**Background**

A university laboratory studies swarms of small mobile robots that push loose objects together and prop up those that would topple. One robot is too low to reach most objects, so the robots must pile up by climbing onto one another's backs. The laboratory needs its first pairs on the floor this term and will buy ten pairs a year.

**Goals**

- A robot climbs unaided from the floor onto the back of a like robot, and backs down again. Piles reach three robots.
- The lowest robot carries two others, 7 N, and drives with them.
- It drives at 100 mm/s or more on the level and pushes with at least 1.5 N.
- It feels an object in front of it both below 25 mm and above 45 mm from the floor. All its contact sensing together takes less than 1 N.
- It can tell that it is climbing.
- It runs for 2 hours on a charge.
- It still works after a nose-first fall from the top of a pile of three.

**Constraints**

- Each robot stands within 270 x 140 x 75 mm (length, width, height) and weighs at most 400 g.
- The supply is 5 V, charged by USB-C. No cable joins two robots.
- The laboratory's 6-way, 2.54 mm serial cable must reach the controller with nothing taken off.
- Floors are smooth, dry and indoors, at 15 to 30 °C.
- Students replace motors, battery and boards with hand tools.
- Parts and outside work should cost under 900 dollars a pair, with no more than 1,000 dollars spent on tooling in all.

The designer's answer:

**What the pile asks**

I take 0.35 kg, or 3.5 N, for a robot. The lowest one then bears 7 N on its back and puts 10.5 N on the floor. The climb sets the drive, and the fall sets the front of the body. Places below are measured from the middle of the rear axle.

**Getting onto a back 60 mm high**

1. **Toothed wheels on toothed racks.** A ramp short enough for the length limit is steep. Mine lies at 42°, where plain rubber wheels would need a friction coefficient of tan 42° = 0.9. Belts round the wheels would add tensioners, and the back would still need teeth. So each robot has four 14-tooth wheels and carries two racks of 10.5 mm pitch. The racks are 90 mm apart, the same as the wheel track, so any robot can climb any other.

2. **A steep ramp.** At 20°, 60 mm of height needs 165 mm of run, and the robot would be over 300 mm long. At 42° it is about 244 mm from switch levers to tail tip.

3. **A tail that bends.** A climbing robot tilts nose up and presses its own tail into the floor. At 20° of tilt, a stiff tail ending 108 mm behind the axle would have to go 108 x sin 20° - 26.4 x (1 - cos 20°) = 35 mm into the floor, and would lift the rear wheels. The racks therefore lie on one springy sheet of clear PET, 0.5 mm thick, formed to 45° over a 47 mm radius.

4. **A loose toe.** The last 50 mm of each rack isn't bonded. The floor bends it to about R150, a curve in which the wheels still mesh. Slip tape underneath lets it skid when the robot backs down.

5. **A window in the ramp.** A climber's low switch dips between the racks, so the sheet has a 60 x 36 mm opening there.

**Four wheels that each find their own tooth**

6. **One gearmotor per wheel.** The 100 mm wheelbase is 9.5 rack pitches, and the path between the axles changes over the crest. A belt joining front and rear wheels would fight the teeth. Separate motors also steer the robot by speed difference.

7. **Torque.** If two wheels lifted the robot straight up, each would need 3.5 N x 23.4 mm / 2 = 0.041 N m. A 250:1 N20 gearmotor gives 0.045 N m steadily and 0.14 N m stalled. To roll the pile over a wheel tooth takes 10.5 N x 5.7 mm / 4 = 0.015 N m a wheel.

8. **Speed.** 50 rpm x 147 mm / 60 = 122 mm/s on the racks. On the floor the wheel rolls on its tooth tips, 168 mm a turn, which gives 140 mm/s.

9. **Bearings.** The gearbox bushes carry the wheel, whose middle is 13.5 mm outside the gearbox face. This saves an outer bearing at the price of bush wear.

10. **Room to wander.** Only steering keeps a climber on the racks. They are 30 mm wide under 10 mm wheels, which leaves 10 mm to each side. At the ramp's window the 20 mm wide nose has 8 mm.

**Everything within 75 mm of height**

11. **One deck, used on both faces.** The battery lies on top, under the PET sheet. The motors and boards hang below. Stacking the boards on the battery would raise the racks and lengthen the ramp.

12. **A second PET layer under the level part.** The sheet overhangs the front posts by 31 mm, above the front wheels. Two bonded layers are eight times as stiff as one, and leave 5.5 mm over the wheels when unloaded.

**A nose that is fallen on**

13. **A nylon neck.** A fall from the third level brings 3.5 N x 0.125 m = 0.44 J. The switch plate joins the deck through a neck 20 mm wide and 4 mm thick, in PA12, which bends where a brittle resin would crack.

14. **Light switches.** Three lever switches at 0.25 N take 0.75 N together. They sit 18, 35 and 53 mm above the floor. The upper robot of a pair leaves its middle pocket empty.

**Making ten pairs a year**

The tooling limit rules out injection moulds.

- Chassis, motor clamps, motor cradle: PA12, printed from powder. Screw pilots and motor seats come with the print.
- Wheels: printed resin, outer face up, so that supports mark only the inboard side.
- Tooth caps: half-round natural rubber cord, cut to length and glued on for grip.
- Racks: polyurethane, 70 Shore A, cast flat in one tray. All four are the same strip and take their curve on the sheet.
- Backing and doubler: laser-cut PET. One form bends every backing.
- Switch shims: laser-cut card.
- Carrier and driver boards: FR4, etched and soldered.

**Bought parts and leads**

- Battery: 5 V, 2 A, 9 Wh, with its USB-C socket at the left side between the wheels.
- Pro Mini controller, accelerometer, gearmotors, switches, connectors and screws. The lower robot also has two tracking dots on its right wheels.
- Four stalled motors and the boards take 4 x 0.33 + 0.1 = 1.4 A; check that the 1.5 A fuse holds this at 30 °C.
- Battery, motor and switch plugs are of three different series, so none fits another's socket. A driver board turned round meets a blind way and reaches no contact.
- Motor leads run under the deck, inboard of the wheels. Switch leads lie in an open hook under the cradle. No lead crosses a turning joint.

**Assembly and service**

1. With the chassis on its back, start the two steady screws in their nuts and lay in the motors.
2. Pass the switch plugs through their pockets, then wedge and glue the switches.
3. Fit the clamps and the cradle with its tilt sensor. Run the steady screws down to the front motors' cans and lock them.
4. Screw on the carrier board, then plug in drivers and controller.
5. Tape the battery down and plug in the leads.
6. Push on the capped wheels and tighten their set screws.
7. Tape the toes, bond racks and doubler to the backing with left and right teeth in line, and screw it to the posts.

Four screws release the whole back for access to the battery. Two screws release a motor clamp; a front motor also needs the cradle off.

**Check against the brief**

- Climbing, backing down, pile of three: to be tested. With a soft sheet the low switch may clear the window by only about 1 mm, by estimate. The toes may still tuck under in reverse. If so, enlarge the window and stiffen the toes. A piled robot's toe hangs about 50 mm up, so the second must climb with the third on its back. Work out that torque: lifting 7 N takes up to 0.082 N m a wheel, against 0.045 N m steady. If it stays above that, fit stronger gearmotors.
- Carrying 7 N and driving: the torque suffices, 0.015 of 0.045 N m a wheel; the sheet's sag over the front wheels and bush wear are to be tested, and may call for a thicker doubler or outer bearings.
- Speed: met by calculation, 140 mm/s on the floor at 50 rpm, which is the motor's 60 rpm at 6 V scaled to 5 V. The full pile's 0.015 of 0.14 N m slows it by 11%, to 125 mm/s; 100 is asked.
- Push of 1.5 N: to be tested. It needs a friction coefficient of 1.5 / 3.5 = 0.43.
- Contact: heights and force met, at 18 mm (below 25) and 53 mm (above 45), with 0.75 N of 1 N. But the levers span 12 mm of the 120 mm width, and an object beside them isn't felt; a wider bumper is needed, which must not catch on the racks in a climb.
- Telling that it climbs: the tilt sensor is fitted; to be tested.
- Running time: not shown. 9 Wh / 3.5 W = 2.6 h, or 2.2 h if the pack loses 15% in making 5 V. Loss and draw are guesses, too near the 2 h asked; measure both.
- Fall: to be tested. The neck has no ribs, so that it can bend, but a slot cuts it to 15.8 mm. Work out its strain there, and shield the switches, which strike first.
- Size: met, about 244 x 120 x 67 mm of 270 x 140 x 75 mm.
- Mass: met by estimate. I budgeted 300 g; the pieces add up to about 340 g of 400 g.
- 5 V, USB-C, no cable between robots: met.
- Serial cable: met, by a header on the carrier that faces the floor.
- Indoor use: met with an open body; it has no seals.
- Hand-tool service: met for motors, battery and boards. The switches are glued.
- Cost and tooling: not costed. Printing, one casting tray, one bending form and shared parts serve both aims. Quotes are still to be got, with delivery times for the first pairs this term.

Holding on the ramp is open too. There are no brakes, so the gearmotors must hold a robot on the ramp. Find out if they hold 0.082 N m unpowered, for a robot that climbs with another on its back; if not, add brakes.

Safety of a jammed motor: missed. It depends on firmware to switch it off; if that hangs, 5 V x 0.33 A = 1.7 W heats the small can until it can burn fingers, and the 1.5 A fuse doesn't notice. A small resettable fuse for each motor isn't a sure cure. At 3.5 W, with 0.1 A for the boards, a motor takes (3.5 W / 5 V - 0.1 A) / 4 = 0.15 A. A fuse that holds this may need twice as much to trip, 0.3 A, which is too near the 0.33 A of a jam. The circuit, its trip current and its delay have to be worked out, so that it lets a climb through and stops a jam while the controller is halted. No robot goes to the students until each motor has a cut-off that works without firmware. The model doesn't have these cut-offs yet.

design.py (build123d, millimetres) builds the pieces and their assembly, and ends with product, the parts list, where each made piece names the folder of its shop programs. Part 1 of 2:

FILE: design.py
"""Two pile-up swarm robots. The follower climbs the racks on the leader's back with its toothed wheels."""

import math
from collections import namedtuple

from build123d import *


# A robot's own frame: origin in the middle of the rear axle, x forward, y left, z up.
WHEELBASE = 100
TRACK = 90  # of the wheels and of the racks

# Wheel
TEETH = 14
WHEEL_R = 27  # over the caps
WHEEL_W = 10
ROOT_R, GAP_R = 21.6, 4.2  # bottom of a tooth gap, which rides on the rack's crests, and its rounding
CAP_D = 2.5  # half-round rubber cord
DISH_R, DISH_DEPTH = 18, 2.5
BOSS_D, BOSS_EDGE = 17.5, 0.8
POCKET_R, WHEEL_WALL, POCKET_SLOPE = 19.6, 1.6, 1  # hollow from the inboard face
HUB_D, HUB_L = 13, 6.3
BORE_PLAY = 0.2  # taken up by the set screw
DOT_D, DOT_T = 8, 0.1
GREEN_DOT_R, GREEN_DOT_ANGLE = 13.3, 24  # from the axle, and ahead of straight down

# Rack. All four are one part: a flat strip of translucent polyurethane, 70 Shore A, which takes its curve when it is bonded to the backing.
PITCH = 10.5
RACK_TEETH = 24
RACK_W, WEB = 30, 1.2
TOOTH_W, TOOTH_H = 5.5, 6
MESH_PLAY, FLANK_PLAY = 0.15, 0.5  # over the crests; to each side of a tooth
RACK_FRONT, FIRST_TOOTH = 125, 5  # its nose, and the first tooth behind the nose
BEND_X = -10  # where the tail leaves the level
TOE_L = 50  # left unbonded, so that the floor bends it in a wide arc, R150, in which the wheels still mesh
SLIP_L, SLIP_T = 44, 0.1  # clear slip tape under the toe, so that it skids and doesn't tuck under when the robot backs down

# Backing. Both are one part, bent warm on one form. Racks and floor spring it open, and it is drawn as it then lies.
BACKING_T, BACKING_L, BACKING_FRONT = 0.5, 231, 115
FORM_R, FORM_SLOPE = 47, 45
LEADER_SLOPE, FOLLOWER_SLOPE = 42, 36  # standing level; and with the tail pushed up by the floor in the climb
RELIEF_AT, RELIEF_L, RELIEF_W, RELIEF_CORNER = 190, 60, 36, 5  # behind the rack's nose; a climber's low switch dips in here while its wheels press the toes flat and bow the ramp
DOUBLER_L = 118  # a second layer of the same clear sheet stiffens the level, and keeps the overhanging nose off the front wheels

# Chassis. White nylon, so that the neck bends and doesn't crack when a robot falls off the pile on its nose.
DECK_REAR, DECK_FRONT, DECK_W = -12, 112, 66
DECK_Z, DECK_T, DECK_CORNER = 10.5, 4, 2  # underside above the axles, thickness, corner radius
WINDOWS = [(54, -11.5, 50, 17), (54, 11.5, 50, 17), (11, 0, 16, 28)]  # x, y, length, width; under the battery
WINDOW_CORNER = 3
PLATE_X, PLATE_T, PLATE_W = 119.5, 8, 20
PLATE_BOTTOM, PLATE_TOP, PLATE_EDGE, NECK_FILLET = -13, 32, 0.8, 3
NECK_BLEND, NECK_TOP_FILLET = 5, 2  # into the deck; and into the plate, above the neck
POST_D, POST_TOP, POST_FOOT = 5.5, 33, 1
REAR_POSTS, FRONT_POSTS = ([(x, -y), (x, y)] for x, y in ((-7, 18), (84, 26)))
BOSS_H = 5  # under the deck, for the carrier board and the cradle
BOARD_BOSSES = [(x, side * y) for x, y in ((24, 15.4), (63.5, 28.5)) for side in (-1, 1)]  # rear pair
LEAD_HOLE_D = 4
BATTERY_LEAD_HOLE, BATTERY_SLOT_L = (85, -18), 12  # open to a window, which passes the plug
NECK_SLOT_Y, NECK_SLOT_L, NECK_SLOT_W, NECK_SLOT_CORNER = -3, 5.5, 4.2, 1.2  # against the front plate; passes the high switch's plug
STEADY_SCREWS = [(102, -10), (102, 10)]  # run down by finger until they touch the front motors' cans, then locked
LEAD_IN = 0.4

# Gearmotor, N20 size
MOTOR_W, MOTOR_H = 12, 10
GEARBOX_L, CAN_L, BRUSH_CAP_L = 9, 13.5, 1.5
GEAR_PLATE_T, MIDDLE_PLATE_Z = 1, -5.8
SHAFT_D, SHAFT_FLAT, SHAFT_L = 3, 2.5, 10
BUSH_D, BUSH_H = 4, 0.8
FACE_HOLES_APART = 9
TAG_X, TAG_L, TAG_W, TAG_T = 4, 3, 1.8, 0.4
MOTOR_FACE = 31.5  # from the robot's middle

# Motor seat and clamp
SEAT_L, SEAT_W, SEAT_PLAY = 24, 12.5, 0.3
CLAMP_GAP, CLAMP_T, CLAMP_SCREW_X = 0.6, 8.5, 9

# Motor cradle
CRADLE_REAR, CRADLE_FRONT, CRADLE_W, CRADLE_WALL = 86, 115.5, 32, 2
CRADLE_SCREWS = [(90, 0), (110, 0)]
CRADLE_BOSS_D, CRADLE_GRIP = 7.5, 9.5
HOOK_Y, HOOK_L, HOOK_W, HOOK_GAP, HOOK_T, HOOK_MOUTH = -7, 6, 7.5, 1.8, 1.5, 1  # the switches' leads are laid in from the right, over a lip
NOTCH_Y, NOTCH_W, NOTCH_DEPTH = 7, 5.5, 6.5  # for the leads
SENSOR_W, SENSOR_H, SENSOR_T, SENSOR_Z = 18, 9, 1, 5

# Lever microswitch, 12.8 x 5.8 size. It takes 0.25 N, so that three close together at 0.75 N of the robot's 2 N push.
SWITCH_Z, SWITCH_NAMES = (-8.5, 9, 26.5), ("low switch", "middle switch", "high switch")
SWITCH_L, SWITCH_H, SWITCH_T = 12.8, 6.5, 5.8
SWITCH_SUNK, SWITCH_PLAY, SWITCH_LEDGE = 2.3, 0.3, 1.5
SWITCH_PINS, SWITCH_PIN_L = (-5.08, 0, 5.08), 3.5
HINGE_X, HINGE_UP, HINGE_D = -5.4, 0.3, 1.2
LEVER_L, LEVER_W, LEVER_T, LEVER_LIFT, LEVER_TRAVEL = 12.5, 3.8, 0.3, 16, 13
BUTTON_X, BUTTON_W, BUTTON_T = -1.5, 1.2, 2.8
SHIM_L, SHIM_T, SHIM_PROUD = 4, 0.8, 1.8

# Battery
BATTERY_X, BATTERY_L, BATTERY_W, BATTERY_T = 41, 80, 60, 6
USB_W, USB_H, USB_DEPTH = 8.34, 2.56, 6.2  # mouth of its USB-C charging socket, on the left side between the wheels
TAPE_L, TAPE_W, TAPE_T, TAPE_Y = 70, 8, 0.5, 25

# Boards. Their parts face the floor.
BOARD_T = 1.6
CARRIER_REAR, CARRIER_FRONT, CARRIER_W, CARRIER_CORNER = 14.5, 67, 64, 2
PIN_PITCH, PIN, PIN_HOLE, PIN_OUT, PIN_TAIL = 2.54, 0.64, 1, 6, 3  # 0.1 inch headers
FIRST_PIN_X, MODULE_Y, ROWS_APART = 17.2, 15.4, 15.24
SOCKET_H, SOCKET_DEPTH, PIN_GRIP = 5.7, 4.3, 0.02
DRIVER_PINS, CONTROLLER_PINS, PROGRAM_PINS = 8, 12, 6
BLIND_WAYS = 1  # a driver's power row lacks its rear pin, and its socket is closed there, so that the driver can't go in turned round
DRIVER_L, DRIVER_W = 20.2, 19
CONTROLLER_L, CONTROLLER_W, CONTROLLER_MARGIN = 33, 18, 1.1
ANGLED_BACK = 1.5  # from an angled header's holes to its bar
PROGRAM_PORT = (23.5, 29)  # 6-way FTDI serial header on the carrier, open toward the floor
MAIN_SWITCH, PEGS_APART, PEG_HOLE = (53.5, 29.5), 6.8, 0.9  # slide switch at the left edge

# JST plugs. Battery, motors and switches each have a series of their own, so that no plug fits a socket of another use
Series = namedtuple("Series", "pitch ends width height pin hole pin_off plug_out")  # ends: housing beyond the row; pin_off: pins off its middle; plug_out: plug above it
XH = Series(2.5, 4.9, 5.75, 7, 0.64, 1, 0.53, 2.8)
PH = Series(2, 4, 4.5, 6, 0.5, 0.75, 0.55, 2)
ZH = Series(1.5, 3, 3.5, 4.5, 0.5, 0.73, 0.45, 1.1)
SOCKET_WALL, SOCKET_FLOOR = 0.5, 1.5
CONNECTORS = {"Battery": (XH, 2), "Two-way": (PH, 2), "Sensor": (PH, 4), "Switch": (ZH, 2)}  # series, ways
LEAD_SOCKETS = {  # x, y, connector
    "battery": (56, 14.8, "Battery"),
    "rear right": (19, 0, "Two-way"), "rear left": (25.5, 0, "Two-way"), "front right": (55, -0.5, "Two-way"), "front left": (55, 6.5, "Two-way"),
    "sensor": (63, 18, "Sensor"),
    "low switch": (63, 3, "Switch"), "middle switch": (63, 9.2, "Switch"), "high switch": (63, -3.2, "Switch"),
}

# Leads
MOTOR_WIRE, BATTERY_WIRE, SIGNAL_WIRE = 0.9, 1.2, 0.8  # 28, 24 and 30 AWG
WIRE_BEND = 3.1  # radius, in diameters
UPPER_RUN, LOWER_RUN = -8, -10  # the two levels at which they run under the plugs

# Screws: 2 mm thread-forming in printed pilots; M2 to ISO 7045 and ISO 4026 in captive ISO 4032 nuts
M2, M2_CLEAR = 2, 2.4
PILOT_D, PILOT_DEPTH = 1.7, 8
HEAD_D, HEAD_H, HEAD_ROOM = 4, 1.6, 4.6
FORMING_HEAD_D, FORMING_TIP = 3.8, 1.6
SHORT_SCREW, LONG_SCREW, STEADY_SCREW, SET_SCREW = 8, 16, 16, 5
NUT_AF, NUT_H, NUT_PLAY = 4, 1.6, 0.1
HUB_NUT_R = 3.8  # from the wheel's axis to the nut's outer face

FOLLOWER_AT = FIRST_TOOTH + 18 * PITCH  # its rear wheels ride on the leader's nineteenth rack tooth
FOLLOWER_ASIDE = -3
PILED_AT = RACK_FRONT  # rear axle over rear axle

# Sizes that follow
TIP_R = WHEEL_R - CAP_D / 2
PITCH_R = PITCH * TEETH / math.tau
TOOTH_ANGLE = 360 / TEETH
AXLE_Z = TIP_R * math.cos(math.pi / TEETH) + CAP_D / 2  # standing on two teeth
WHEEL_INNER = (TRACK - WHEEL_W) / 2
DECK_TOP = DECK_Z + DECK_T
RACK_Z, RACK_L = POST_TOP + BACKING_T, RACK_TEETH * PITCH
BACKING_W, CREST_L = TRACK + RACK_W, FORM_R * math.radians(FORM_SLOPE)
POSTS, DOUBLER_Z = REAR_POSTS + FRONT_POSTS, POST_TOP - BACKING_T
PLATE_FRONT = PLATE_X + PLATE_T
NECK_SLOT = (PLATE_X - NECK_SLOT_L / 2, NECK_SLOT_Y)
SEAT_Y = (DECK_W - SEAT_W) / 2
CLAMP_SCREW_Y = MOTOR_FACE - GEARBOX_L / 2
CRADLE_TOP, CRADLE_FLOOR = DECK_Z - SEAT_PLAY, -MOTOR_H / 2 - SEAT_PLAY
CRADLE_BOTTOM = CRADLE_FLOOR - CRADLE_WALL
MOTOR_L = GEARBOX_L + CAN_L + BRUSH_CAP_L
CARRIER_Z = DECK_Z - BOSS_H
CARRIER_FACE = CARRIER_Z - BOARD_T
MODULE_Z = CARRIER_FACE - SOCKET_H + SOCKET_DEPTH - PIN_OUT - PIN_PITCH
DRIVER_X = FIRST_PIN_X + (DRIVER_PINS - 1) * PIN_PITCH / 2
CONTROLLER_X = FIRST_PIN_X + (DRIVER_PINS + (CONTROLLER_PINS - 1) / 2) * PIN_PITCH
LONG_WAYS, POWER_PINS = DRIVER_PINS + CONTROLLER_PINS, DRIVER_PINS - BLIND_WAYS
LONG_SOCKET_X = FIRST_PIN_X + (LONG_WAYS - 1) * PIN_PITCH / 2
PROGRAM_X = (CONTROLLER_PINS + 1) * PIN_PITCH / 2  # from the middle of the controller's rows
SIGNAL_ROW, POWER_ROW = ROWS = (-ROWS_APART / 2, ROWS_APART / 2)
POWER_ROW_X = BLIND_WAYS * PIN_PITCH / 2  # from the middle of a driver
MODULE_SOCKETS = {  # x, y, ways, and how many of them are blind
    "Long socket": (LONG_SOCKET_X, SIGNAL_ROW - MODULE_Y, LONG_WAYS, 0), "Keyed long socket": (LONG_SOCKET_X, POWER_ROW - MODULE_Y, LONG_WAYS, BLIND_WAYS),
    "Short socket": (DRIVER_X, SIGNAL_ROW + MODULE_Y, DRIVER_PINS, 0), "Keyed short socket": (DRIVER_X, POWER_ROW + MODULE_Y, DRIVER_PINS, BLIND_WAYS),
}
CORNERS = {"rear right": (0, -1), "rear left": (0, 1), "front right": (WHEELBASE, -1), "front left": (WHEELBASE, 1)}
CLAMP_SCREWS = [(x + dx, side * CLAMP_SCREW_Y) for x, side in CORNERS.values() for dx in (-CLAMP_SCREW_X, CLAMP_SCREW_X)]

UP = (Align.CENTER, Align.CENTER, Align.MIN)
DOWN = (Align.CENTER, Align.CENTER, Align.MAX)


def sin(degrees):
    return math.sin(math.radians(degrees))


def cos(degrees):
    return math.cos(math.radians(degrees))


def row(count, pitch):
    """Places of a centred row."""
    return [(k - (count - 1) / 2) * pitch for k in range(count)]


# The line of a rack's underside: stretches of (length, change of slope), from the nose backward.


def along(line, s, above=0):
    """x, z and slope at s behind the rack's nose, and so far above its underside."""
    x, z, slope = RACK_FRONT, RACK_Z, 0
    for length, turn in line:
        run = min(s, length)
        swing = turn * run / length
        chord = 2 * run / math.radians(swing) * sin(swing / 2) if swing else run
        x, z = x - chord * cos(slope + swing / 2), z - chord * sin(slope + swing / 2)
        slope, s = slope + swing, s - run
    return x - above * sin(slope), z + above * cos(slope), slope


def rack_line(slope, axle_z, pitch):
    """Level, crest, ramp and toe. The toe is bent up just so far that its tip lies on the floor."""
    level = RACK_FRONT - BEND_X
    bonded = [(level, 0), (CREST_L, slope), (RACK_L - level - CREST_L - TOE_L, 0)]
    least, most = 0, slope
    while most - least > 1e-6:
        turn = (least + most) / 2
        x, z, _ = along([*bonded, (TOE_L, -turn)], RACK_L, -SLIP_T)
        least, most = (turn, most) if axle_z + x * sin(pitch) + z * cos(pitch) < 0 else (least, turn)
    return [*bonded, (TOE_L, -most)]


def backing_line(line):
    """The backing follows level and crest, and runs straight on under the toe."""
    return [*line[:2], (RACK_L, 0)]


def course(line, start, end, height):
    """The straights and arcs from start to end, at a height over the line."""
    with BuildLine() as edges:
        reached = 0
        for length, turn in line:
            a, b, reached = max(start, reached), min(end, reached + length), reached + length
            first, middle, last = (along(line, s, height)[:2] for s in (a, (a + b) / 2, b))
            if turn:
                ThreePointArc(first, middle, last)
            else:
                Line(first, last)
    return edges.line


LEADER_LINE = rack_line(LEADER_SLOPE, AXLE_Z, 0)


def climb(s, lift=0):
    """The follower with its rear wheels in mesh at s: rear axle, front axle, pitch, and the turn of rear and front wheels in its chassis."""
    riding = WEB + TOOTH_H + ROOT_R
    x, z, slope = along(LEADER_LINE, s, riding + lift)
    front_z = RACK_Z + riding + MESH_PLAY
    pitch = math.degrees(math.asin((front_z - z) / WHEELBASE))
    front_x = x + WHEELBASE * cos(pitch)
    rolled = [math.degrees((FIRST_TOOTH + PITCH / 2 - at) / PITCH_R) for at in (s, RACK_FRONT - front_x)]
    return dict(rear=(x, z + AXLE_Z), front=(front_x, front_z + AXLE_Z), pitch=pitch, turn={0: rolled[0] - slope + pitch, WHEELBASE: rolled[1] + pitch})


START = climb(FOLLOWER_AT)
FOLLOWER_LINE = rack_line(FOLLOWER_SLOPE, START["rear"][1], START["pitch"])


# Made pieces


def from_below(x, y, z):
    return Location((x, y, z), (180, 0, 0))


def motor_place(x, side):
    """A gearmotor's face, with the shaft outward."""
    return Location((x, side * MOTOR_FACE, 0), (-90 * side, 0, 0))


def can_section(play=0):
    with BuildSketch() as section:
        Circle((MOTOR_W + play) / 2)
        Rectangle(2 * MOTOR_W, MOTOR_H, mode=Mode.INTERSECT)
    return section.sketch


def motor_room():
    """What seat and clamp leave free. They grip the gearbox over its flats; a lip and the corners behind it hold it endwise."""
    with BuildPart() as room:
        with Locations((0, 0, -GEARBOX_L / 2)):
            Box(MOTOR_W + SEAT_PLAY, MOTOR_H, GEARBOX_L + SEAT_PLAY)
        extrude(can_section(2 * SEAT_PLAY), amount=-MOTOR_L)
        Cylinder(BUSH_D / 2 + 2 * SEAT_PLAY, SHAFT_L, align=UP)
    return room.part


def pilot():
    """For a thread-forming screw, along -z."""
    with BuildPart() as hole:
        Cylinder(PILOT_D / 2, PILOT_DEPTH, align=DOWN)
        Cone(PILOT_D / 2, PILOT_D / 2 + LEAD_IN, LEAD_IN, align=DOWN)
    return hole.part


def nut_section(play=0):
    """Corners along x."""
    with BuildSketch() as section:
        RegularPolygon((NUT_AF + play) / 2, 6, major_radius=False)
    return section.sketch


def make_chassis():
    pocket_w, pocket_h = SWITCH_L + SHIM_T + SWITCH_PLAY / 2, SWITCH_T + SWITCH_PLAY
    pocket_y = (SWITCH_PLAY / 2 - SHIM_T) / 2
    with BuildPart() as chassis:
        with BuildSketch(Plane.XZ) as nose:  # neck and front plate
            with Locations((DECK_FRONT - DECK_T, DECK_Z)):
                Rectangle(PLATE_FRONT - DECK_FRONT + DECK_T, DECK_T, align=Align.MIN)
            with Locations((PLATE_X, PLATE_BOTTOM)):
                Rectangle(PLATE_T, PLATE_TOP - PLATE_BOTTOM, align=Align.MIN)
            for z, radius in ((DECK_Z, NECK_FILLET), (DECK_TOP, NECK_TOP_FILLET)):
                fillet(nose.vertices().sort_by_distance((PLATE_X, z))[0], radius)
            fillet(nose.vertices().group_by(Axis.Y)[0] + nose.vertices().group_by(Axis.Y)[-1], PLATE_EDGE)
        extrude(amount=PLATE_W / 2, both=True)
        with BuildSketch(Plane.XY.offset(DECK_Z)) as deck:
            with Locations(((DECK_REAR + DECK_FRONT) / 2, 0)):
                RectangleRounded(DECK_FRONT - DECK_REAR, DECK_W, DECK_CORNER)
            with Locations((DECK_FRONT, 0)):
                Rectangle(PLATE_X - DECK_FRONT, PLATE_W, align=(Align.MIN, Align.CENTER))
            fillet(deck.vertices().sort_by_distance((DECK_FRONT, 0))[:4].group_by(Axis.X)[0], NECK_BLEND)
            for x, y, length, width in WINDOWS:
                with Locations((x, y)):
                    RectangleRounded(length, width, WINDOW_CORNER, mode=Mode.SUBTRACT)
        extrude(amount=DECK_T)
        with BuildSketch(Plane.XY.offset(DECK_Z)):  # motor seats
            with Locations(*[(x, side * SEAT_Y) for x, side in CORNERS.values()]):
                RectangleRounded(SEAT_L, SEAT_W, DECK_CORNER)
        extrude(amount=CLAMP_GAP / 2 - DECK_Z)
        with Locations(*[motor_place(x, side) for x, side in CORNERS.values()]):
            add(motor_room(), mode=Mode.SUBTRACT)
        for posts, top in ((REAR_POSTS, POST_TOP), (FRONT_POSTS, DOUBLER_Z)):
            with Locations(*[(x, y, DECK_TOP) for x, y in posts]):
                Cylinder(POST_D / 2, top - DECK_TOP, align=UP)
            fillet(chassis.edges(Select.LAST).filter_by(GeomType.CIRCLE).group_by(Axis.Z)[0], POST_FOOT)
            with Locations(*[(x, y, top) for x, y in posts]):
                add(pilot(), mode=Mode.SUBTRACT)
        with Locations(*[(x, y, DECK_Z) for x, y in BOARD_BOSSES + CRADLE_SCREWS]):
            Cylinder(POST_D / 2, BOSS_H, align=DOWN)
        with BuildSketch(Plane.YZ.offset(PLATE_FRONT)):  # switch pockets
            with Locations(*[(pocket_y, z) for z in SWITCH_Z]):
                Rectangle(pocket_w, pocket_h)
        extrude(amount=-SWITCH_SUNK, mode=Mode.SUBTRACT)
        with BuildSketch(Plane.YZ.offset(PLATE_FRONT)):  # on through the plate, under a ledge that seats the switch
            with Locations(*[(pocket_y, z - SWITCH_LEDGE / 2) for z in SWITCH_Z]):
                Rectangle(pocket_w, pocket_h - SWITCH_LEDGE)
        extrude(amount=-PLATE_T - NECK_FILLET, mode=Mode.SUBTRACT)
        with BuildSketch(Plane.XY.offset(DECK_Z)):  # ways for the leads
            with Locations(NECK_SLOT):
                RectangleRounded(NECK_SLOT_L, NECK_SLOT_W, NECK_SLOT_CORNER)
            with Locations(Vector(BATTERY_LEAD_HOLE) - Vector((BATTERY_SLOT_L - LEAD_HOLE_D) / 2, 0)):
                SlotOverall(BATTERY_SLOT_L, LEAD_HOLE_D)
        extrude(amount=DECK_T + NECK_TOP_FILLET, mode=Mode.SUBTRACT)
        for screws, z in ((BOARD_BOSSES + CRADLE_SCREWS, CARRIER_Z), (CLAMP_SCREWS, CLAMP_GAP / 2)):
            with Locations(*[from_below(x, y, z) for x, y in screws]):
                add(pilot(), mode=Mode.SUBTRACT)
        with BuildSketch(Plane.XY.offset(DECK_Z)):  # the steady screws' nuts
            with Locations(*STEADY_SCREWS):
                add(nut_section(NUT_PLAY))
        extrude(amount=NUT_H, mode=Mode.SUBTRACT)
        with Locations(*[(x, y, DECK_TOP) for x, y in STEADY_SCREWS]):
            Hole(M2_CLEAR / 2, DECK_T)
    return chassis.part


def shaft_section(play=0):
    """N20 output shaft: 3 mm, 2.5 over the flat, flat toward +y."""
    with BuildSketch() as section:
        Circle((SHAFT_D + play) / 2)
        with Locations((0, SHAFT_FLAT - SHAFT_D / 2 + play / 2)):
            Rectangle(2 * SHAFT_D, SHAFT_D, align=(Align.CENTER, Align.MIN), mode=Mode.SUBTRACT)
    return section.sketch


def tooth_gap():
    """One gap about the x axis: a round bottom, and flanks that run from it to the corners of the tips."""
    centre = Vector(ROOT_R + GAP_R, 0)
    corner = Vector(TIP_R, -CAP_D / 2).rotate(Axis.Z, TOOTH_ANGLE / 2)
    reach = corner - centre
    touch = centre + Vector(GAP_R, 0).rotate(Axis.Z, math.degrees(math.atan2(reach.Y, reach.X) + math.acos(GAP_R / reach.length)))
    with BuildLine() as gap:
        Line((corner.X, -corner.Y), (touch.X, -touch.Y))
        ThreePointArc((touch.X, -touch.Y), (ROOT_R, 0), touch)
        Line(touch, corner)
        Line(corner, Vector(TIP_R, CAP_D / 2).rotate(Axis.Z, TOOTH_ANGLE / 2))
    return gap.line


def make_wheel():
    """Inboard face on z = 0. A tooth points along +y, where the bore has its flat."""
    with BuildPart() as wheel:
        with BuildSketch():
            with BuildLine():
                add([tooth_gap().rotate(Axis.Z, 90 + (k + 0.5) * TOOTH_ANGLE) for k in range(TEETH)])
            make_face()
        extrude(amount=WHEEL_W)
        with BuildSketch(Plane.XZ):
            Polygon((BOSS_D / 2, WHEEL_W - DISH_DEPTH), (DISH_R, WHEEL_W), (BOSS_D / 2, WHEEL_W), align=None)  # dish round the boss
            rim, middle = WHEEL_W - WHEEL_WALL, WHEEL_W - DISH_DEPTH - WHEEL_WALL
            Polygon((HUB_D / 2, 0), (POCKET_R, 0), (POCKET_R, rim - POCKET_SLOPE), (POCKET_R - POCKET_SLOPE, rim), (DISH_R, rim),
                    (BOSS_D / 2, middle), (HUB_D / 2 + POCKET_SLOPE, middle), (HUB_D / 2, middle - POCKET_SLOPE), align=None)  # pocket behind it
        revolve(axis=Axis.Z, mode=Mode.SUBTRACT)
        fillet(wheel.edges().filter_by(GeomType.CIRCLE).group_by(Axis.Z)[-1].filter_by(lambda e: abs(e.radius - BOSS_D / 2) < 0.01), BOSS_EDGE)
        Cylinder(HUB_D / 2, HUB_L, align=DOWN)
        with BuildSketch(Plane.XY.offset(-HUB_L)):  # blind D bore: the shaft's end stops in it
            add(shaft_section(BORE_PLAY))
        extrude(amount=HUB_L + MOTOR_FACE + SHAFT_L - WHEEL_INNER, mode=Mode.SUBTRACT)
        with Locations((0, 0, -HUB_L)):
            Cone(SHAFT_D / 2 + LEAD_IN, SHAFT_FLAT - SHAFT_D / 2, SHAFT_D - SHAFT_FLAT + LEAD_IN, align=UP, mode=Mode.SUBTRACT)
        with BuildSketch(Plane((0, HUB_NUT_R, -HUB_L / 2), x_dir=(0, 0, 1), z_dir=(0, -1, 0))):  # slot for the set screw's nut
            add(nut_section(NUT_PLAY))
            Rectangle(HUB_L, NUT_AF + NUT_PLAY, align=(Align.MAX, Align.CENTER))
        extrude(amount=NUT_H + NUT_PLAY, mode=Mode.SUBTRACT)
        with Locations(Location((0, 0, -HUB_L / 2), (-90, 0, 0))):
            Cylinder(M2_CLEAR / 2, HUB_D, align=UP, mode=Mode.SUBTRACT)
    return wheel.part


def make_tooth_cap():
    """Flat side on x = 0."""
    with BuildPart() as cap:
        with BuildSketch():
            Circle(CAP_D / 2)
            Rectangle(CAP_D, CAP_D, align=(Align.MIN, Align.CENTER), mode=Mode.INTERSECT)
        extrude(amount=WHEEL_W)
    return cap.part


def rack(line):
    """Round-topped ribs with round gaps between them, square to the line."""
    flank = (WEB + (PITCH - TOOTH_W) / 2, WEB + TOOTH_H - TOOTH_W / 2)  # its foot and its head

    def on_tooth(k, ahead, height):
        x, z, slope = along(line, FIRST_TOOTH + k * PITCH, height)
        return x + ahead * cos(slope), z + ahead * sin(slope)

    with BuildPart() as strip:
        with BuildSketch(Plane.XZ):
            with BuildLine():
                add(course(line, 0, RACK_L, 0))
                for k in range(RACK_TEETH):
                    for ahead in (TOOTH_W / 2, -TOOTH_W / 2):
                        Line(*[on_tooth(k, ahead, height) for height in flank])
                    ThreePointArc(on_tooth(k, TOOTH_W / 2, flank[1]), on_tooth(k, 0, WEB + TOOTH_H), on_tooth(k, -TOOTH_W / 2, flank[1]))
                    if k:
                        root = along(line, FIRST_TOOTH + (k - 0.5) * PITCH, WEB)[:2]
                        ThreePointArc(on_tooth(k - 1, -TOOTH_W / 2, flank[0]), root, on_tooth(k, TOOTH_W / 2, flank[0]))
                for end, k, ahead in ((0, 0, TOOTH_W / 2), (RACK_L, RACK_TEETH - 1, -TOOTH_W / 2)):
                    Line(along(line, end)[:2], along(line, end, WEB)[:2])
                    RadiusArc(along(line, end, WEB)[:2], on_tooth(k, ahead, flank[0]), math.copysign((PITCH - TOOTH_W) / 2, ahead))
            make_face()
        extrude(amount=RACK_W / 2, both=True)
    return strip.part


def flat_rack():
    """The one part, as it comes out of its tray."""
    return rack([(RACK_L, 0)])


def make_leader_rack():
    return rack(LEADER_LINE)


def make_follower_rack():
    return rack(FOLLOWER_LINE)


def backing(rack_line):
    line, start = backing_line(rack_line), RACK_FRONT - BACKING_FRONT
    with BuildPart() as sheet:
        with BuildSketch(Plane.XZ):
            with BuildLine():
                add([course(line, start, start + BACKING_L, height) for height in (-BACKING_T, 0)])
                for end in (start, start + BACKING_L):
                    Line(along(line, end, -BACKING_T)[:2], along(line, end)[:2])
            make_face()
        extrude(amount=BACKING_W / 2, both=True)
        with Locations(*[(x, y, RACK_Z) for x, y in POSTS]):
            Hole(M2_CLEAR / 2, 2 * BACKING_T)
        x, z, slope = along(line, RELIEF_AT)
        with BuildSketch(Plane(Location((x, 0, z), (0, -slope, 0)))):
            RectangleRounded(RELIEF_L, RELIEF_W, RELIEF_CORNER)
        extrude(amount=RELIEF_L / 2, both=True, mode=Mode.SUBTRACT)  # right through, also where it runs up into the crest
    return sheet.part


def make_leader_backing():
    return backing(LEADER_LINE)


def make_follower_backing():
    return backing(FOLLOWER_LINE)


def make_backing_doubler():
    """In the robot's x and y."""
    with BuildPart() as sheet:
        with BuildSketch():
            with Locations((BACKING_FRONT - DOUBLER_L / 2, 0)):
                Rectangle(DOUBLER_L, BACKING_W)
            with Locations(*FRONT_POSTS):
                Circle(M2_CLEAR / 2, mode=Mode.SUBTRACT)
        extrude(amount=BACKING_T)
    return sheet.part


def make_motor_clamp():
    """About the motor's face, as the left clamp lies: shaft along +y."""
    with BuildPart() as clamp:
        with BuildSketch(Plane.XY.offset(-CLAMP_GAP / 2)):
            with Locations((0, SEAT_Y - MOTOR_FACE)):
                RectangleRounded(SEAT_L, SEAT_W, DECK_CORNER)
            with Locations(*[(x, CLAMP_SCREW_Y - MOTOR_FACE) for x in (-CLAMP_SCREW_X, CLAMP_SCREW_X)]):
                Circle(M2_CLEAR / 2, mode=Mode.SUBTRACT)
        extrude(amount=-CLAMP_T)
        chamfer(clamp.faces().sort_by(Axis.Z)[0].outer_wire().edges(), LEAD_IN)
        add(motor_room(), rotation=(-90, 0, 0), mode=Mode.SUBTRACT)
    return clamp.part


def make_motor_cradle():
    """In the robot's frame. It hangs on two bosses, encloses the front motors' inner ends with play, and carries the tilt sensor."""
    length, middle = CRADLE_FRONT - CRADLE_REAR, (CRADLE_FRONT + CRADLE_REAR) / 2
    with BuildPart() as cradle:
        with BuildSketch(Plane.XY.offset(CRADLE_BOTTOM)):
            with Locations((middle, 0)):
                RectangleRounded(length, CRADLE_W, CRADLE_WALL)
        extrude(amount=CRADLE_TOP - CRADLE_BOTTOM)
        fillet(cradle.faces().sort_by(Axis.Z)[0].edges(), CRADLE_WALL / 2)
        with BuildSketch(Plane.XY.offset(CRADLE_FLOOR)):
            with Locations((middle - SENSOR_T / 2, 0)):
                RectangleRounded(length - 2 * CRADLE_WALL - SENSOR_T, CRADLE_W - 2 * CRADLE_WALL, CRADLE_WALL / 2)
            with Locations(*CRADLE_SCREWS):
                Circle(CRADLE_BOSS_D / 2, mode=Mode.SUBTRACT)
            with Locations((WHEELBASE, 0)):
                Rectangle(MOTOR_W + 2 * SEAT_PLAY, 2 * CRADLE_W)
        extrude(amount=CRADLE_TOP - CRADLE_FLOOR, mode=Mode.SUBTRACT)
        with Locations(*[(x, y, CARRIER_Z) for x, y in CRADLE_SCREWS]):  # seats for the deck's bosses
            Cylinder(POST_D / 2 + SEAT_PLAY, BOSS_H, align=UP, mode=Mode.SUBTRACT)
        with Locations((WHEELBASE, HOOK_Y, CRADLE_BOTTOM)):  # open hook
            Box(HOOK_L, HOOK_W + 2 * HOOK_T, HOOK_GAP + HOOK_T, align=DOWN)
            Box(HOOK_L, HOOK_W, HOOK_GAP, align=DOWN, mode=Mode.SUBTRACT)
            with Locations((0, -HOOK_W / 2)):
                Box(HOOK_L, HOOK_W, HOOK_MOUTH, align=DOWN, mode=Mode.SUBTRACT)
        with Locations((CRADLE_REAR, -NOTCH_Y, DECK_Z), (CRADLE_REAR, NOTCH_Y, DECK_Z)):
            Box(3 * CRADLE_WALL, NOTCH_W, NOTCH_DEPTH, align=DOWN, mode=Mode.SUBTRACT)
        with Locations((CRADLE_FRONT, NOTCH_Y, DECK_Z)):
            Box(4 * CRADLE_WALL, NOTCH_W, NOTCH_DEPTH / 2, align=DOWN, mode=Mode.SUBTRACT)
        with Locations((CRADLE_FRONT, 0, SENSOR_Z - SENSOR_H / 2)):  # the sensor's seat, open to the top
            Box(2 * SENSOR_T, SENSOR_W + 2 * SEAT_PLAY, DECK_Z, align=UP, mode=Mode.SUBTRACT)
        with Locations(*[from_below(x, y, CRADLE_BOTTOM) for x, y in CRADLE_SCREWS]):
            CounterBoreHole(M2_CLEAR / 2, HEAD_ROOM / 2, CARRIER_Z - CRADLE_GRIP - CRADLE_BOTTOM)
    return cradle.part


def make_switch_shim():
    with BuildPart() as shim:
        Box(SHIM_L, SWITCH_T - SWITCH_LEDGE, SHIM_T, align=UP)
    return shim.part


def socket_pins(x, y, connector):
    """Pins of a lead socket on the carrier, in the robot's frame."""
    series, ways = CONNECTORS[connector]
    return [(x - series.pin_off, y + dy) for dy in row(ways, series.pitch)]


def make_carrier_board():
    """Parts side up; turned over about x, it lies in the robot's frame."""
    with BuildPart() as board:
        with BuildSketch():
            with Locations(((CARRIER_REAR + CARRIER_FRONT) / 2, 0)):
                RectangleRounded(CARRIER_FRONT - CARRIER_REAR, CARRIER_W, CARRIER_CORNER)
            with Locations(*BOARD_BOSSES):
                Circle(M2_CLEAR / 2, mode=Mode.SUBTRACT)
            with Locations(*[(x + dx, -y) for x, y, ways, blind in [*MODULE_SOCKETS.values(), (*PROGRAM_PORT, PROGRAM_PINS, 0)] for dx in row(ways, PIN_PITCH)[blind:]]):
                Circle(PIN_HOLE / 2, mode=Mode.SUBTRACT)
            for *at, connector in LEAD_SOCKETS.values():
                with Locations(*[(x, -y) for x, y in socket_pins(*at, connector)]):
                    Circle(CONNECTORS[connector][0].hole / 2, mode=Mode.SUBTRACT)
            with Locations(*[(MAIN_SWITCH[0] + dx, -MAIN_SWITCH[1]) for dx in row(2, PEGS_APART)]):
                Circle(PEG_HOLE / 2, mode=Mode.SUBTRACT)
        extrude(amount=BOARD_T)
    return board.part


def make_driver_board():
    """Parts side up, like the carrier."""
    with BuildPart() as board:
        with BuildSketch():
            Rectangle(DRIVER_L, DRIVER_W)
            for x, y, pins in ((0, SIGNAL_ROW, DRIVER_PINS), (POWER_ROW_X, POWER_ROW, POWER_PINS)):
                with Locations((x, -y)), GridLocations(PIN_PITCH, 0, pins, 1):
                    Circle(PIN_HOLE / 2, mode=Mode.SUBTRACT)
        extrude(amount=BOARD_T)
    return board.part


# Bought pieces. The gearmotor's face lies on z = 0 and its shaft points along +z.

GEAR_POSTS = [(side * (MOTOR_W / 2 - 1.1), side * (1.1 - MOTOR_H / 2)) for side in (-1, 1)]
GEAR_PINS = [(-3.6, -2.6), (3.6, 2.6)]


def spur_gear(radius, teeth):
    with BuildSketch() as gear:
        Circle(radius - 0.4)
        with PolarLocations(radius - 0.4, teeth):
            Rectangle(0.8, math.pi * (radius - 0.4) / teeth)
    return gear.sketch


def make_gearbox_frame():
    with BuildPart() as frame:
        for z in (0, MIDDLE_PLATE_Z, GEAR_PLATE_T - GEARBOX_L):
            with BuildSketch(Plane.XY.offset(z)):
                RectangleRounded(MOTOR_W, MOTOR_H, 0.5)
            extrude(amount=-GEAR_PLATE_T)
        with Locations(*GEAR_POSTS):
            Cylinder(0.9, GEARBOX_L, align=DOWN)
        Cylinder(BUSH_D / 2, BUSH_H, align=UP)
        Cylinder(SHAFT_D / 2 + 0.03, 2 * GEAR_PLATE_T, mode=Mode.SUBTRACT)
        with GridLocations(FACE_HOLES_APART, 0, 2, 1):
            Cylinder(0.8, 2 * GEAR_PLATE_T, mode=Mode.SUBTRACT)
    return frame.part


def make_gear_train():
    """The middle stages, on their two pins."""
    with BuildPart() as gears:
        for x, y in GEAR_PINS:
            with Locations((x, y, -GEAR_PLATE_T)):
                Cylinder(0.5, -MIDDLE_PLATE_Z - GEAR_PLATE_T, align=DOWN)
            for z, radius, teeth, width in ((-1.4, 1.1, 8, 2), (-3.6, 2.2, 16, 0.8), (-4.7, 2.2, 16, 0.8)):
                with BuildSketch(Plane.XY.offset(z)):
                    with Locations((x, y)):
                        add(spur_gear(radius, teeth))
                extrude(amount=-width)
    return gears.part


def make_motor_can():
    with BuildPart() as can:
        with BuildSketch(Plane.XY.offset(-GEARBOX_L)):
            add(can_section())
        extrude(amount=-CAN_L)
        for side in (-1, 1):  # dimples that hold the magnets
            with BuildSketch(Plane.XZ.offset(side * MOTOR_H / 2)):
                with Locations((-2, -GEARBOX_L - CAN_L / 3), (2, -GEARBOX_L - CAN_L / 3)):
                    SlotOverall(5, 0.8, rotation=90)
            extrude(amount=0.3, both=True, mode=Mode.SUBTRACT)
    return can.part


def make_brush_cap():
    with BuildPart() as cap:
        with BuildSketch(Plane.XY.offset(-GEARBOX_L - CAN_L)):
            add(can_section())
        extrude(amount=-BRUSH_CAP_L)
        with Locations((0, 0, -MOTOR_L)):
            Cylinder(2.5, 1, align=DOWN)  # rear bearing
            with GridLocations(2 * TAG_X, 0, 2, 1):
                Box(TAG_T, TAG_W, TAG_L, align=DOWN)
    return cap.part


def make_motor_shaft():
    with BuildPart() as shaft:
        with BuildSketch(Plane.XY.offset(BUSH_H + 0.2)):
            add(shaft_section())
        extrude(amount=SHAFT_L - BUSH_H - 0.2)
        with Locations((0, 0, BUSH_H + 0.2)):
            Cylinder(SHAFT_D / 2, BUSH_H + 0.1 - MIDDLE_PLATE_Z, align=DOWN)
        with BuildSketch(Plane.XY.offset(-GEAR_PLATE_T - 0.1)):
            add(spur_gear(3.2, 22))
        extrude(amount=-2.2)
    return shaft.part


# The switch's foot lies on y = 0, its lever toward +y and hinged at -x.

HINGE = (HINGE_X, SWITCH_H + HINGE_UP, 0)


def make_switch_case():
    with BuildPart() as case:
        Box(SWITCH_L, SWITCH_H, SWITCH_T, align=(Align.CENTER, Align.MIN, Align.CENTER))
        chamfer(case.edges().filter_by(Axis.Z).group_by(Axis.Y)[-1], 0.3)
        with Locations((SWITCH_L / 2, SWITCH_H, 0)):  # step under the lever's tip
            Box(SWITCH_L * 2 / 3, 1.2, SWITCH_T, mode=Mode.SUBTRACT)
        with Locations((BUTTON_X, SWITCH_H, 0)):  # the button's guide
            Box(BUTTON_W + 1, 5.6, BUTTON_T + 0.1, mode=Mode.SUBTRACT)
        with Locations(HINGE):
            Cylinder(HINGE_D / 2 + 0.05, LEVER_W + 0.2, mode=Mode.SUBTRACT)
        with Locations((-3.25, 1.5, 0), (3.25, 1.5, 0)):
            Cylinder(1, SWITCH_T, mode=Mode.SUBTRACT)
    return case.part


def make_switch_lever():
    with BuildPart() as lever:
        with Locations(Location(HINGE, (0, 0, LEVER_LIFT))):
            Cylinder(HINGE_D / 2, LEVER_W)
            Box(LEVER_L, LEVER_T, LEVER_W, align=(Align.MIN, Align.CENTER, Align.CENTER))
    return lever.part


def make_switch_button():
    with BuildPart() as button:
        with Locations((BUTTON_X, SWITCH_H - 1, 0)):
            Box(BUTTON_W, SWITCH_H, BUTTON_T, align=(Align.CENTER, Align.MIN, Align.CENTER))
        split(bisect_by=Plane(Location(HINGE, (0, 0, LEVER_LIFT)) * Location((0, -LEVER_T / 2, 0), (90, 0, 0))))
    return button.part


def make_switch_terminals():
    with BuildPart() as tags:
        with Locations(*[(x, -SWITCH_PIN_L / 2, 0) for x in SWITCH_PINS]):
            Box(0.5, SWITCH_PIN_L, 1.2)
    return tags.part


def make_battery():
    with BuildPart() as pack:
        with BuildSketch():
            RectangleRounded(BATTERY_L, BATTERY_W, 3)
        extrude(amount=BATTERY_T)
        fillet(pack.edges().filter_by(Plane.XY), 0.6)
        with BuildSketch(Plane.XZ.offset(-BATTERY_W / 2)):
            with Locations((WHEELBASE / 2 - BATTERY_X, BATTERY_T / 2)):
                SlotOverall(USB_W, USB_H)
                Rectangle(6.7, 0.7, mode=Mode.SUBTRACT)  # tongue
        extrude(amount=USB_DEPTH, mode=Mode.SUBTRACT)
    return pack.part


def make_battery_tape():
    with BuildPart() as tape:
        Box(TAPE_L, TAPE_W, TAPE_T, align=UP)
    return tape.part


def make_tilt_sensor():
    with BuildPart() as module:
        Box(SENSOR_W, SENSOR_H, SENSOR_T, align=UP)
        with Locations((0, 0, SENSOR_T)):
            Box(3, 3, 0.9, align=UP)
            with GridLocations(13, 1.8, 2, 4):
                Box(1.6, 0.8, 0.5, align=UP)
    return module.part


def make_controller():
    """Pro Mini outline, about the middle of its two rows."""
    rear = -(CONTROLLER_PINS - 1) * PIN_PITCH / 2 - CONTROLLER_MARGIN
    with BuildPart() as module:
        with BuildSketch():
            with Locations((rear + CONTROLLER_L / 2, 0)):
                Rectangle(CONTROLLER_L, CONTROLLER_W)
            with GridLocations(PIN_PITCH, ROWS_APART, CONTROLLER_PINS, 2):
                Circle(PIN_HOLE / 2, mode=Mode.SUBTRACT)
            with Locations(*[(PROGRAM_X, y) for y in row(PROGRAM_PINS, PIN_PITCH)]):
                Circle(PIN_HOLE / 2, mode=Mode.SUBTRACT)
        extrude(amount=BOARD_T)
        with Locations((0, 0, BOARD_T)):
            with Locations((-2, 0)):
                Box(7, 7, 1.1, rotation=(0, 0, 45), align=UP)  # microcontroller
            with Locations((-11.5, 0)):
                Box(3.5, 6, 1.5, align=UP)  # reset button
                Cylinder(1, 2, align=UP)
            with Locations((5.5, 0), (10, 0), (10, -4), (10, 4)):
                Box(3, 1.7, 1.2, align=UP)  # resonator, regulator, capacitors
    return module.part


def header_bar(ways):
    """The board's face is z = 0."""
    with BuildPart() as bar:
        with BuildSketch():
            with GridLocations(PIN_PITCH, 0, ways, 1):
                RectangleRounded(PIN_PITCH + 0.2, PIN_PITCH, 0.7)
                Rectangle(PIN - PIN_GRIP, PIN - PIN_GRIP, mode=Mode.SUBTRACT)
            Rectangle(ways * PIN_PITCH - 0.1, PIN_PITCH, mode=Mode.INTERSECT)
        extrude(amount=PIN_PITCH)
    return bar.part


def header_pins(ways):
    with BuildPart() as pins:
        with BuildSketch(Plane.XY.offset(-PIN_TAIL)):
            with GridLocations(PIN_PITCH, 0, ways, 1):
                Rectangle(PIN, PIN)
        extrude(amount=PIN_TAIL + PIN_PITCH + PIN_OUT)
    return pins.part


def angled_pins(ways):
    """The row lies along y, and points to +x."""
    with BuildPart() as pins:
        with GridLocations(0, PIN_PITCH, 1, ways):
            with Locations((0, 0, (PIN_PITCH + PIN) / 2)):
                Box(PIN, PIN, PIN_TAIL + (PIN_PITCH + PIN) / 2, align=DOWN)
                Box(ANGLED_BACK + PIN_PITCH + PIN_OUT, PIN, PIN, align=(Align.MIN, Align.CENTER, Align.MAX))
    return pins.part


def socket_strip(ways, blind):
    """A blind way lies at the rear, is closed, and has no contact."""
    with BuildPart() as strip:
        Box(ways * PIN_PITCH, PIN_PITCH, SOCKET_H, align=UP)
        with BuildSketch(Plane.XY.offset(SOCKET_H)):
            with Locations(*[(x, 0) for x in row(ways, PIN_PITCH)[blind:]]):
                Rectangle(PIN - PIN_GRIP, PIN - PIN_GRIP)
        extrude(amount=-SOCKET_H, mode=Mode.SUBTRACT)
    return strip.part


def socket_tails(ways, blind):
    with BuildPart() as tails:
        with BuildSketch(Plane.XY.offset(-PIN_TAIL)):
            with Locations(*[(x, 0) for x in row(ways, PIN_PITCH)[blind:]]):
                Rectangle(PIN, PIN)
        extrude(amount=PIN_TAIL + SOCKET_H - SOCKET_DEPTH)
    return tails.part


def lead_socket(connector):
    """JST top-entry header, on z = 0, with its keyway toward +x."""
    series, ways = CONNECTORS[connector]
    span = (ways - 1) * series.pitch
    with BuildPart() as socket:
        Box(series.width, span + series.ends, series.height, align=UP)
        with Locations((0, 0, SOCKET_FLOOR)):
            Box(series.width - 2 * SOCKET_WALL, span + series.ends - 2 * SOCKET_WALL, series.height, align=UP, mode=Mode.SUBTRACT)
            with Locations((series.width / 2, 0)):
                Box(series.width, span, series.height, align=UP, mode=Mode.SUBTRACT)
        with Locations(*[(x, y, -PIN_TAIL) for x, y in socket_pins(0, 0, connector)]):
            Box(series.pin, series.pin, PIN_TAIL + series.height - 1, align=UP)
    return socket.part


def lead_plug(connector):
    """JST housing with its contacts, as it sits in the header."""
    series, ways = CONNECTORS[connector]
    span, top = (ways - 1) * series.pitch, series.height + series.plug_out
    with BuildPart() as plug:
        with Locations((0, 0, SOCKET_FLOOR)):
            Box(series.width - 2 * SOCKET_WALL, span + series.ends - 2 * SOCKET_WALL, top - SOCKET_FLOOR, align=UP)
            with Locations((series.width / 4, 0)):
                Box(series.width / 2, span - 0.2, top - SOCKET_FLOOR, align=UP)  # key
        with Locations((0, 0, top)):
            Box(series.width, span + series.ends, 0.8, align=DOWN)  # grip
        with Locations(*[(x, y, SOCKET_FLOOR) for x, y in socket_pins(0, 0, connector)]):
            Box(series.pin - PIN_GRIP, series.pin - PIN_GRIP, series.height - SOCKET_FLOOR, align=UP, mode=Mode.SUBTRACT)
    return plug.part


def pan_screw(length, head, point, point_d):
    """Cross-recessed. The head bears on z = 0."""
    with BuildPart() as screw:
        Cylinder(head / 2, HEAD_H, align=UP)
        fillet(screw.edges().sort_by(Axis.Z)[-1], 0.8)
        Cylinder(M2 / 2, length - point, align=DOWN)
        with Locations((0, 0, -length)):
            Cone(point_d / 2, M2 / 2, point, align=UP)
        with BuildSketch(Plane.XY.offset(HEAD_H)):
            Rectangle(2.1, 0.5)
            Rectangle(0.5, 2.1)
        extrude(amount=-1, mode=Mode.SUBTRACT)
    return screw.part


def make_short_screw():
    return pan_screw(SHORT_SCREW, FORMING_HEAD_D, FORMING_TIP, 0.4)


def make_long_screw():
    return pan_screw(LONG_SCREW, FORMING_HEAD_D, FORMING_TIP, 0.4)


def make_steady_screw():
    return pan_screw(STEADY_SCREW, HEAD_D, 0.25, 1.5)


def make_nut():
    with BuildPart() as nut:
        extrude(nut_section(), amount=NUT_H)
        Hole(M2 / 2)
    return nut.part


def make_set_screw():
    with BuildPart() as screw:
        Cylinder(M2 / 2, SET_SCREW, align=DOWN)
        chamfer(screw.edges().sort_by(Axis.Z)[0], 0.24)
        with BuildSketch():
            RegularPolygon(0.45, 6, major_radius=False)
        extrude(amount=-1.5, mode=Mode.SUBTRACT)
    return screw.part


def toe_tape(line):
    """As it lies under the toe."""
    places = (RACK_L - SLIP_L, RACK_L - SLIP_L / 2, RACK_L)
    with BuildPart() as tape:
        with BuildSketch(Plane.XZ):
            with BuildLine():
                faces = [ThreePointArc(*[along(line, s, height)[:2] for s in places]) for height in (0, -SLIP_T)]
                for end in (0, 1):
                    Line(*[face @ end for face in faces])
            make_face()
        extrude(amount=RACK_W / 2, both=True)
    return tape.part


def make_red_dot():
    with BuildPart() as dot:
        Cylinder(DOT_D / 2, DOT_T, align=UP)
    return dot.part


def make_green_dot():
    """As it lies in the wheel's dish."""
    with BuildPart() as dot:
        with BuildSketch(Plane.XZ):
            Polygon((BOSS_D / 2, -DISH_DEPTH), (DISH_R, 0), (DISH_R, DOT_T), (BOSS_D / 2, DOT_T - DISH_DEPTH), align=None)
        revolve(axis=Axis.Z)
        with Locations((0, GREEN_DOT_R, 0)):
            Cylinder(DOT_D / 2, WHEEL_W, mode=Mode.INTERSECT)
    return dot.part


# Places

ROBOTS = {"leader": Location((0, 0, AXLE_Z)), "follower": Location((START["rear"][0], FOLLOWER_ASIDE, START["rear"][1]), (0, -START["pitch"], 0))}
LEADER, FOLLOWER = ROBOTS.values()
WHEEL_TURN = {"leader": {0: TOOTH_ANGLE / 2, WHEELBASE: TOOTH_ANGLE / 2}, "follower": START["turn"]}  # from a tooth straight down
AXLES = [(robot, corner) for robot in ROBOTS for corner in CORNERS]
SWITCHES = [("leader", 0, False), ("leader", 1, True), ("leader", 2, False), ("follower", 0, True), ("follower", 2, True)]  # robot, pocket, shim stands proud


def on_both(*places):
    return [robot * place for robot in ROBOTS.values() for place in places]


def turned(robot, corner, y, more=0):
    """On a wheel's axis, y out from the middle: z points outward, and +y is the tooth that is down at a turn of 0."""
    x, side = CORNERS[corner]
    return ROBOTS[robot] * Pos(x, side * y, 0) * Rot(0, WHEEL_TURN[robot][x] + more, 0) * Location(Plane((0, 0, 0), x_dir=(side, 0, 0), z_dir=(0, side, 0)))


def switch_place(pocket):
    return Location(Plane((PLATE_FRONT - SWITCH_SUNK, 0, SWITCH_Z[pocket]), x_dir=(0, 1, 0), z_dir=(0, 0, -1)))


def shim_place(pocket, proud):
    return Location((PLATE_FRONT - SHIM_L / 2 + SHIM_PROUD * proud, -SWITCH_L / 2, SWITCH_Z[pocket] - SWITCH_LEDGE / 2), (90, 0, 0))


def lead_place(lead):
    return from_below(*LEAD_SOCKETS[lead][:2], CARRIER_FACE)


def lead_sockets(connector):
    return on_both(*[lead_place(lead) for lead, (_, _, kind) in LEAD_SOCKETS.items() if kind == connector])

def module_sockets(name):
    return on_both(from_below(*MODULE_SOCKETS[name][:2], CARRIER_FACE))


def lead_ends(socket, run):
    """For each contact of a plug: the corner under it, and the contact."""
    series, _ = CONNECTORS[LEAD_SOCKETS[socket][2]]
    return [[(x, y, run), (x, y, CARRIER_FACE - series.height - series.plug_out)] for x, y in socket_pins(*LEAD_SOCKETS[socket])]


def leads(robot):
    """Every wire of a robot: diameter, colour and the corners of its way."""
    wires, tag_y = [], MOTOR_FACE - MOTOR_L - TAG_L + TAG_W / 2
    for corner, (axle, side) in CORNERS.items():
        run = LOWER_RUN if corner == "rear left" else UPPER_RUN
        for n, (colour, end) in enumerate(zip(("red", "black"), lead_ends(corner, run)[::side])):
            x, y = axle + (-TAG_X, TAG_X)[n], side * tag_y
            if axle:  # over the cans, and out through the cradle's notch
                high, out = NOTCH_DEPTH - 0.7 + 1.2 * n, CRADLE_REAR - 3.5 - 1.3 * n
                way = [(x, y, 0), (x, y, high), (out, y, high), (out, end[0][1], run)]
            else:
                way = [(x, y, 0), (x, y, run)]
            wires.append((MOTOR_WIRE, colour, way + end))
    (hole_x, hole_y), middle = BATTERY_LEAD_HOLE, DECK_TOP + TAPE_T + BATTERY_T / 2
    for n, (colour, end) in enumerate(zip(("black", "red"), lead_ends("battery", LOWER_RUN))):  # down through the deck, and across ahead of the boards
        y, x, z = hole_y + BATTERY_WIRE * (0.55 - 1.1 * n), CARRIER_FRONT + 6.5 - 1.3 * n, 2
        wires.append((BATTERY_WIRE, colour, [(BATTERY_X + BATTERY_L / 2, y, middle), (hole_x, y, middle), (hole_x, y, z), (x, y, z), (x, end[0][1], z), (x, end[0][1], LOWER_RUN), *end]))
    for dy, colour, end in zip(row(4, 1), ("blue", "yellow", "red", "black"), lead_ends("sensor", UPPER_RUN)):
        y, x, z = NOTCH_Y + dy, CRADLE_REAR - 8, DECK_Z - 2
        wires.append((SIGNAL_WIRE, colour, [(CRADLE_FRONT - SENSOR_T, y, z), (x, y, z), (x, end[0][1], UPPER_RUN), *end]))
    tag_x, (hole_x, hole_y) = PLATE_FRONT - SWITCH_SUNK - SWITCH_PIN_L + 1, NECK_SLOT
    under, lanes = CRADLE_BOTTOM - HOOK_GAP / 2, [HOOK_Y + y for y in row(2 * len(SWITCH_Z), 1.1)]
    for pocket in [pocket for owner, pocket, _ in SWITCHES if owner == robot]:
        for n, (y, end) in enumerate(zip(SWITCH_PINS, lead_ends(SWITCH_NAMES[pocket], LOWER_RUN))):  # common and normally open
            lane = lanes[2 * (pocket + 1) % len(lanes) + n]
            z, x = SWITCH_Z[pocket], PLATE_X - 1.6
            if pocket == 0:
                way = [(x, y, z)]
            elif pocket == 1:
                way = [(x, y, z), (x, y + 2, under)]
            else:  # through the neck, then out and down past the tilt sensor
                x, inside, outside = hole_x + 0.3, hole_y + n - 0.5, n - CRADLE_W / 2 + 3
                way = [(x, y, z), (x, inside, DECK_TOP + 2), (x, inside, DECK_Z - 3 - n / 2), (x, outside, 1 - n / 2), (x, outside, under)]
            way += [(CRADLE_FRONT - 6, lane, under), (CRADLE_REAR + 2, lane, under), (CRADLE_REAR - 5, lane, LOWER_RUN), (CARRIER_FRONT + 2, end[0][1], LOWER_RUN)]
            wires.append((SIGNAL_WIRE, "white", [(tag_x, y, z), *way, *end]))
    return wires


def rounded(corners, radius):
    """Points and directions along straights that are joined by arcs."""
    corners = [Vector(corner) for corner in corners]
    ways = [(b - a).normalized() for a, b in zip(corners, corners[1:])]
    points = [(corners[0], ways[0])]
    for corner, before, after in zip(corners[1:], ways, ways[1:]):
        reach = max(radius * math.tan(math.radians(before.get_angle(after)) / 2), radius / 2)
        points += [(corner - before * reach, before), (corner + after * reach, after)]
    return points + [(corners[-1], ways[-1])]


if __name__ == "__main__":
    chassis, wheel, tooth_cap, motor_clamp, motor_cradle = make_chassis(), make_wheel(), make_tooth_cap(), make_motor_clamp(), make_motor_cradle()
    leader_rack, follower_rack, backing_doubler, switch_shim = make_leader_rack(), make_follower_rack(), make_backing_doubler(), make_switch_shim()
    carrier_board, driver_board, controller, tilt_sensor = make_carrier_board(), make_driver_board(), make_controller(), make_tilt_sensor()
    gearbox_frame, gear_train, motor_can, brush_cap, motor_shaft = make_gearbox_frame(), make_gear_train(), make_motor_can(), make_brush_cap(), make_motor_shaft()
    switch_case, switch_lever, switch_button, switch_terminals = make_switch_case(), make_switch_lever(), make_switch_button(), make_switch_terminals()
    battery, battery_tape, set_screw = make_battery(), make_battery_tape(), make_set_screw()
    short_screw, long_screw, steady_screw, nut = make_short_screw(), make_long_screw(), make_steady_screw(), make_nut()
    bar, pins = ({n: make(n) for n in (DRIVER_PINS, POWER_PINS, CONTROLLER_PINS, PROGRAM_PINS)} for make in (header_bar, header_pins))
    strip, tails = ({name: make(ways, blind) for name, (_, _, ways, blind) in MODULE_SOCKETS.items()} for make in (socket_strip, socket_tails))
    socket, plug = ({connector: make(connector) for connector in CONNECTORS} for make in (lead_socket, lead_plug))
    end_pins, leader_tape, follower_tape = angled_pins(PROGRAM_PINS), toe_tape(LEADER_LINE), toe_tape(FOLLOWER_LINE)

    motors = on_both(*[motor_place(x, side) for x, side in CORNERS.values()])
    wheels = [turned(robot, corner, WHEEL_INNER) for robot, corner in AXLES]
    switches = [ROBOTS[robot] * switch_place(pocket) for robot, pocket, _ in SWITCHES]
    driver_headers = on_both(*[Pos(DRIVER_X, side * MODULE_Y + SIGNAL_ROW, MODULE_Z) for side in (-1, 1)])
    power_headers = on_both(*[Pos(DRIVER_X + POWER_ROW_X, side * MODULE_Y + POWER_ROW, MODULE_Z) for side in (-1, 1)])
    controller_headers = on_both(*[Pos(CONTROLLER_X, y - MODULE_Y, MODULE_Z) for y in ROWS])
    end_headers = on_both(Pos(CONTROLLER_X + PROGRAM_X, -MODULE_Y, MODULE_Z))
    program_headers = on_both(from_below(*PROGRAM_PORT, CARRIER_FACE))
    flat = SHAFT_FLAT - SHAFT_D / 2

    assembly = Compound(children=[
        *[place * chassis for place in ROBOTS.values()],  # Chassis
        *[place * wheel for place in wheels],  # Wheel
        *[place * Rot(0, 0, 90 + k * TOOTH_ANGLE) * Pos(TIP_R, 0, 0) * tooth_cap for place in wheels for k in range(TEETH)],  # Tooth cap
        *[place * Location((0, flat + SET_SCREW, -HUB_L / 2), (-90, 0, 0)) * set_screw for place in wheels],  # Set screw, thread lock
        *[place * Location(Plane((0, HUB_NUT_R, -HUB_L / 2), x_dir=(0, 0, 1), z_dir=(0, -1, 0))) * nut for place in wheels],  # Hub nut
        turned("leader", "rear right", WHEEL_INNER + WHEEL_W) * make_red_dot(),  # Red tracking dot-1
        turned("leader", "front right", WHEEL_INNER + WHEEL_W, -TOOTH_ANGLE / 2 - GREEN_DOT_ANGLE) * make_green_dot(),  # Green tracking dot-1
        *[LEADER * Pos(0, y, 0) * leader_rack for y in row(2, TRACK)],  # Leader rack
        *[FOLLOWER * Pos(0, y, 0) * follower_rack for y in row(2, TRACK)],  # Follower rack
        *[LEADER * Pos(0, y, 0) * leader_tape for y in row(2, TRACK)],  # Leader toe tape
        *[FOLLOWER * Pos(0, y, 0) * follower_tape for y in row(2, TRACK)],  # Follower toe tape
        LEADER * make_leader_backing(),  # Leader backing-1
        FOLLOWER * make_follower_backing(),  # Follower backing-1
        *[place * backing_doubler for place in on_both(Pos(0, 0, DOUBLER_Z))],  # Backing doubler
        *[place * short_screw for place in on_both(*[Pos(x, y, RACK_Z) for x, y in POSTS])],  # Backing screw
        *[place * gearbox_frame for place in motors],  # Gearbox frame
        *[place * gear_train for place in motors],  # Gear train
        *[place * motor_can for place in motors],  # Motor can
        *[place * brush_cap for place in motors],  # Motor brush cap
        *[turned(robot, corner, MOTOR_FACE) * motor_shaft for robot, corner in AXLES],  # Motor shaft
        *[place * motor_clamp for place in on_both(*[Location((x, side * MOTOR_FACE, 0), (0, 0, 90 - 90 * side)) for x, side in CORNERS.values()])],  # Motor clamp
        *[place * long_screw for place in on_both(*[from_below(x, y, -CLAMP_GAP / 2 - CLAMP_T) for x, y in CLAMP_SCREWS])],  # Clamp screw
        *[place * motor_cradle for place in ROBOTS.values()],  # Motor cradle
        *[place * long_screw for place in on_both(*[from_below(x, y, CARRIER_Z - CRADLE_GRIP) for x, y in CRADLE_SCREWS])],  # Cradle screw
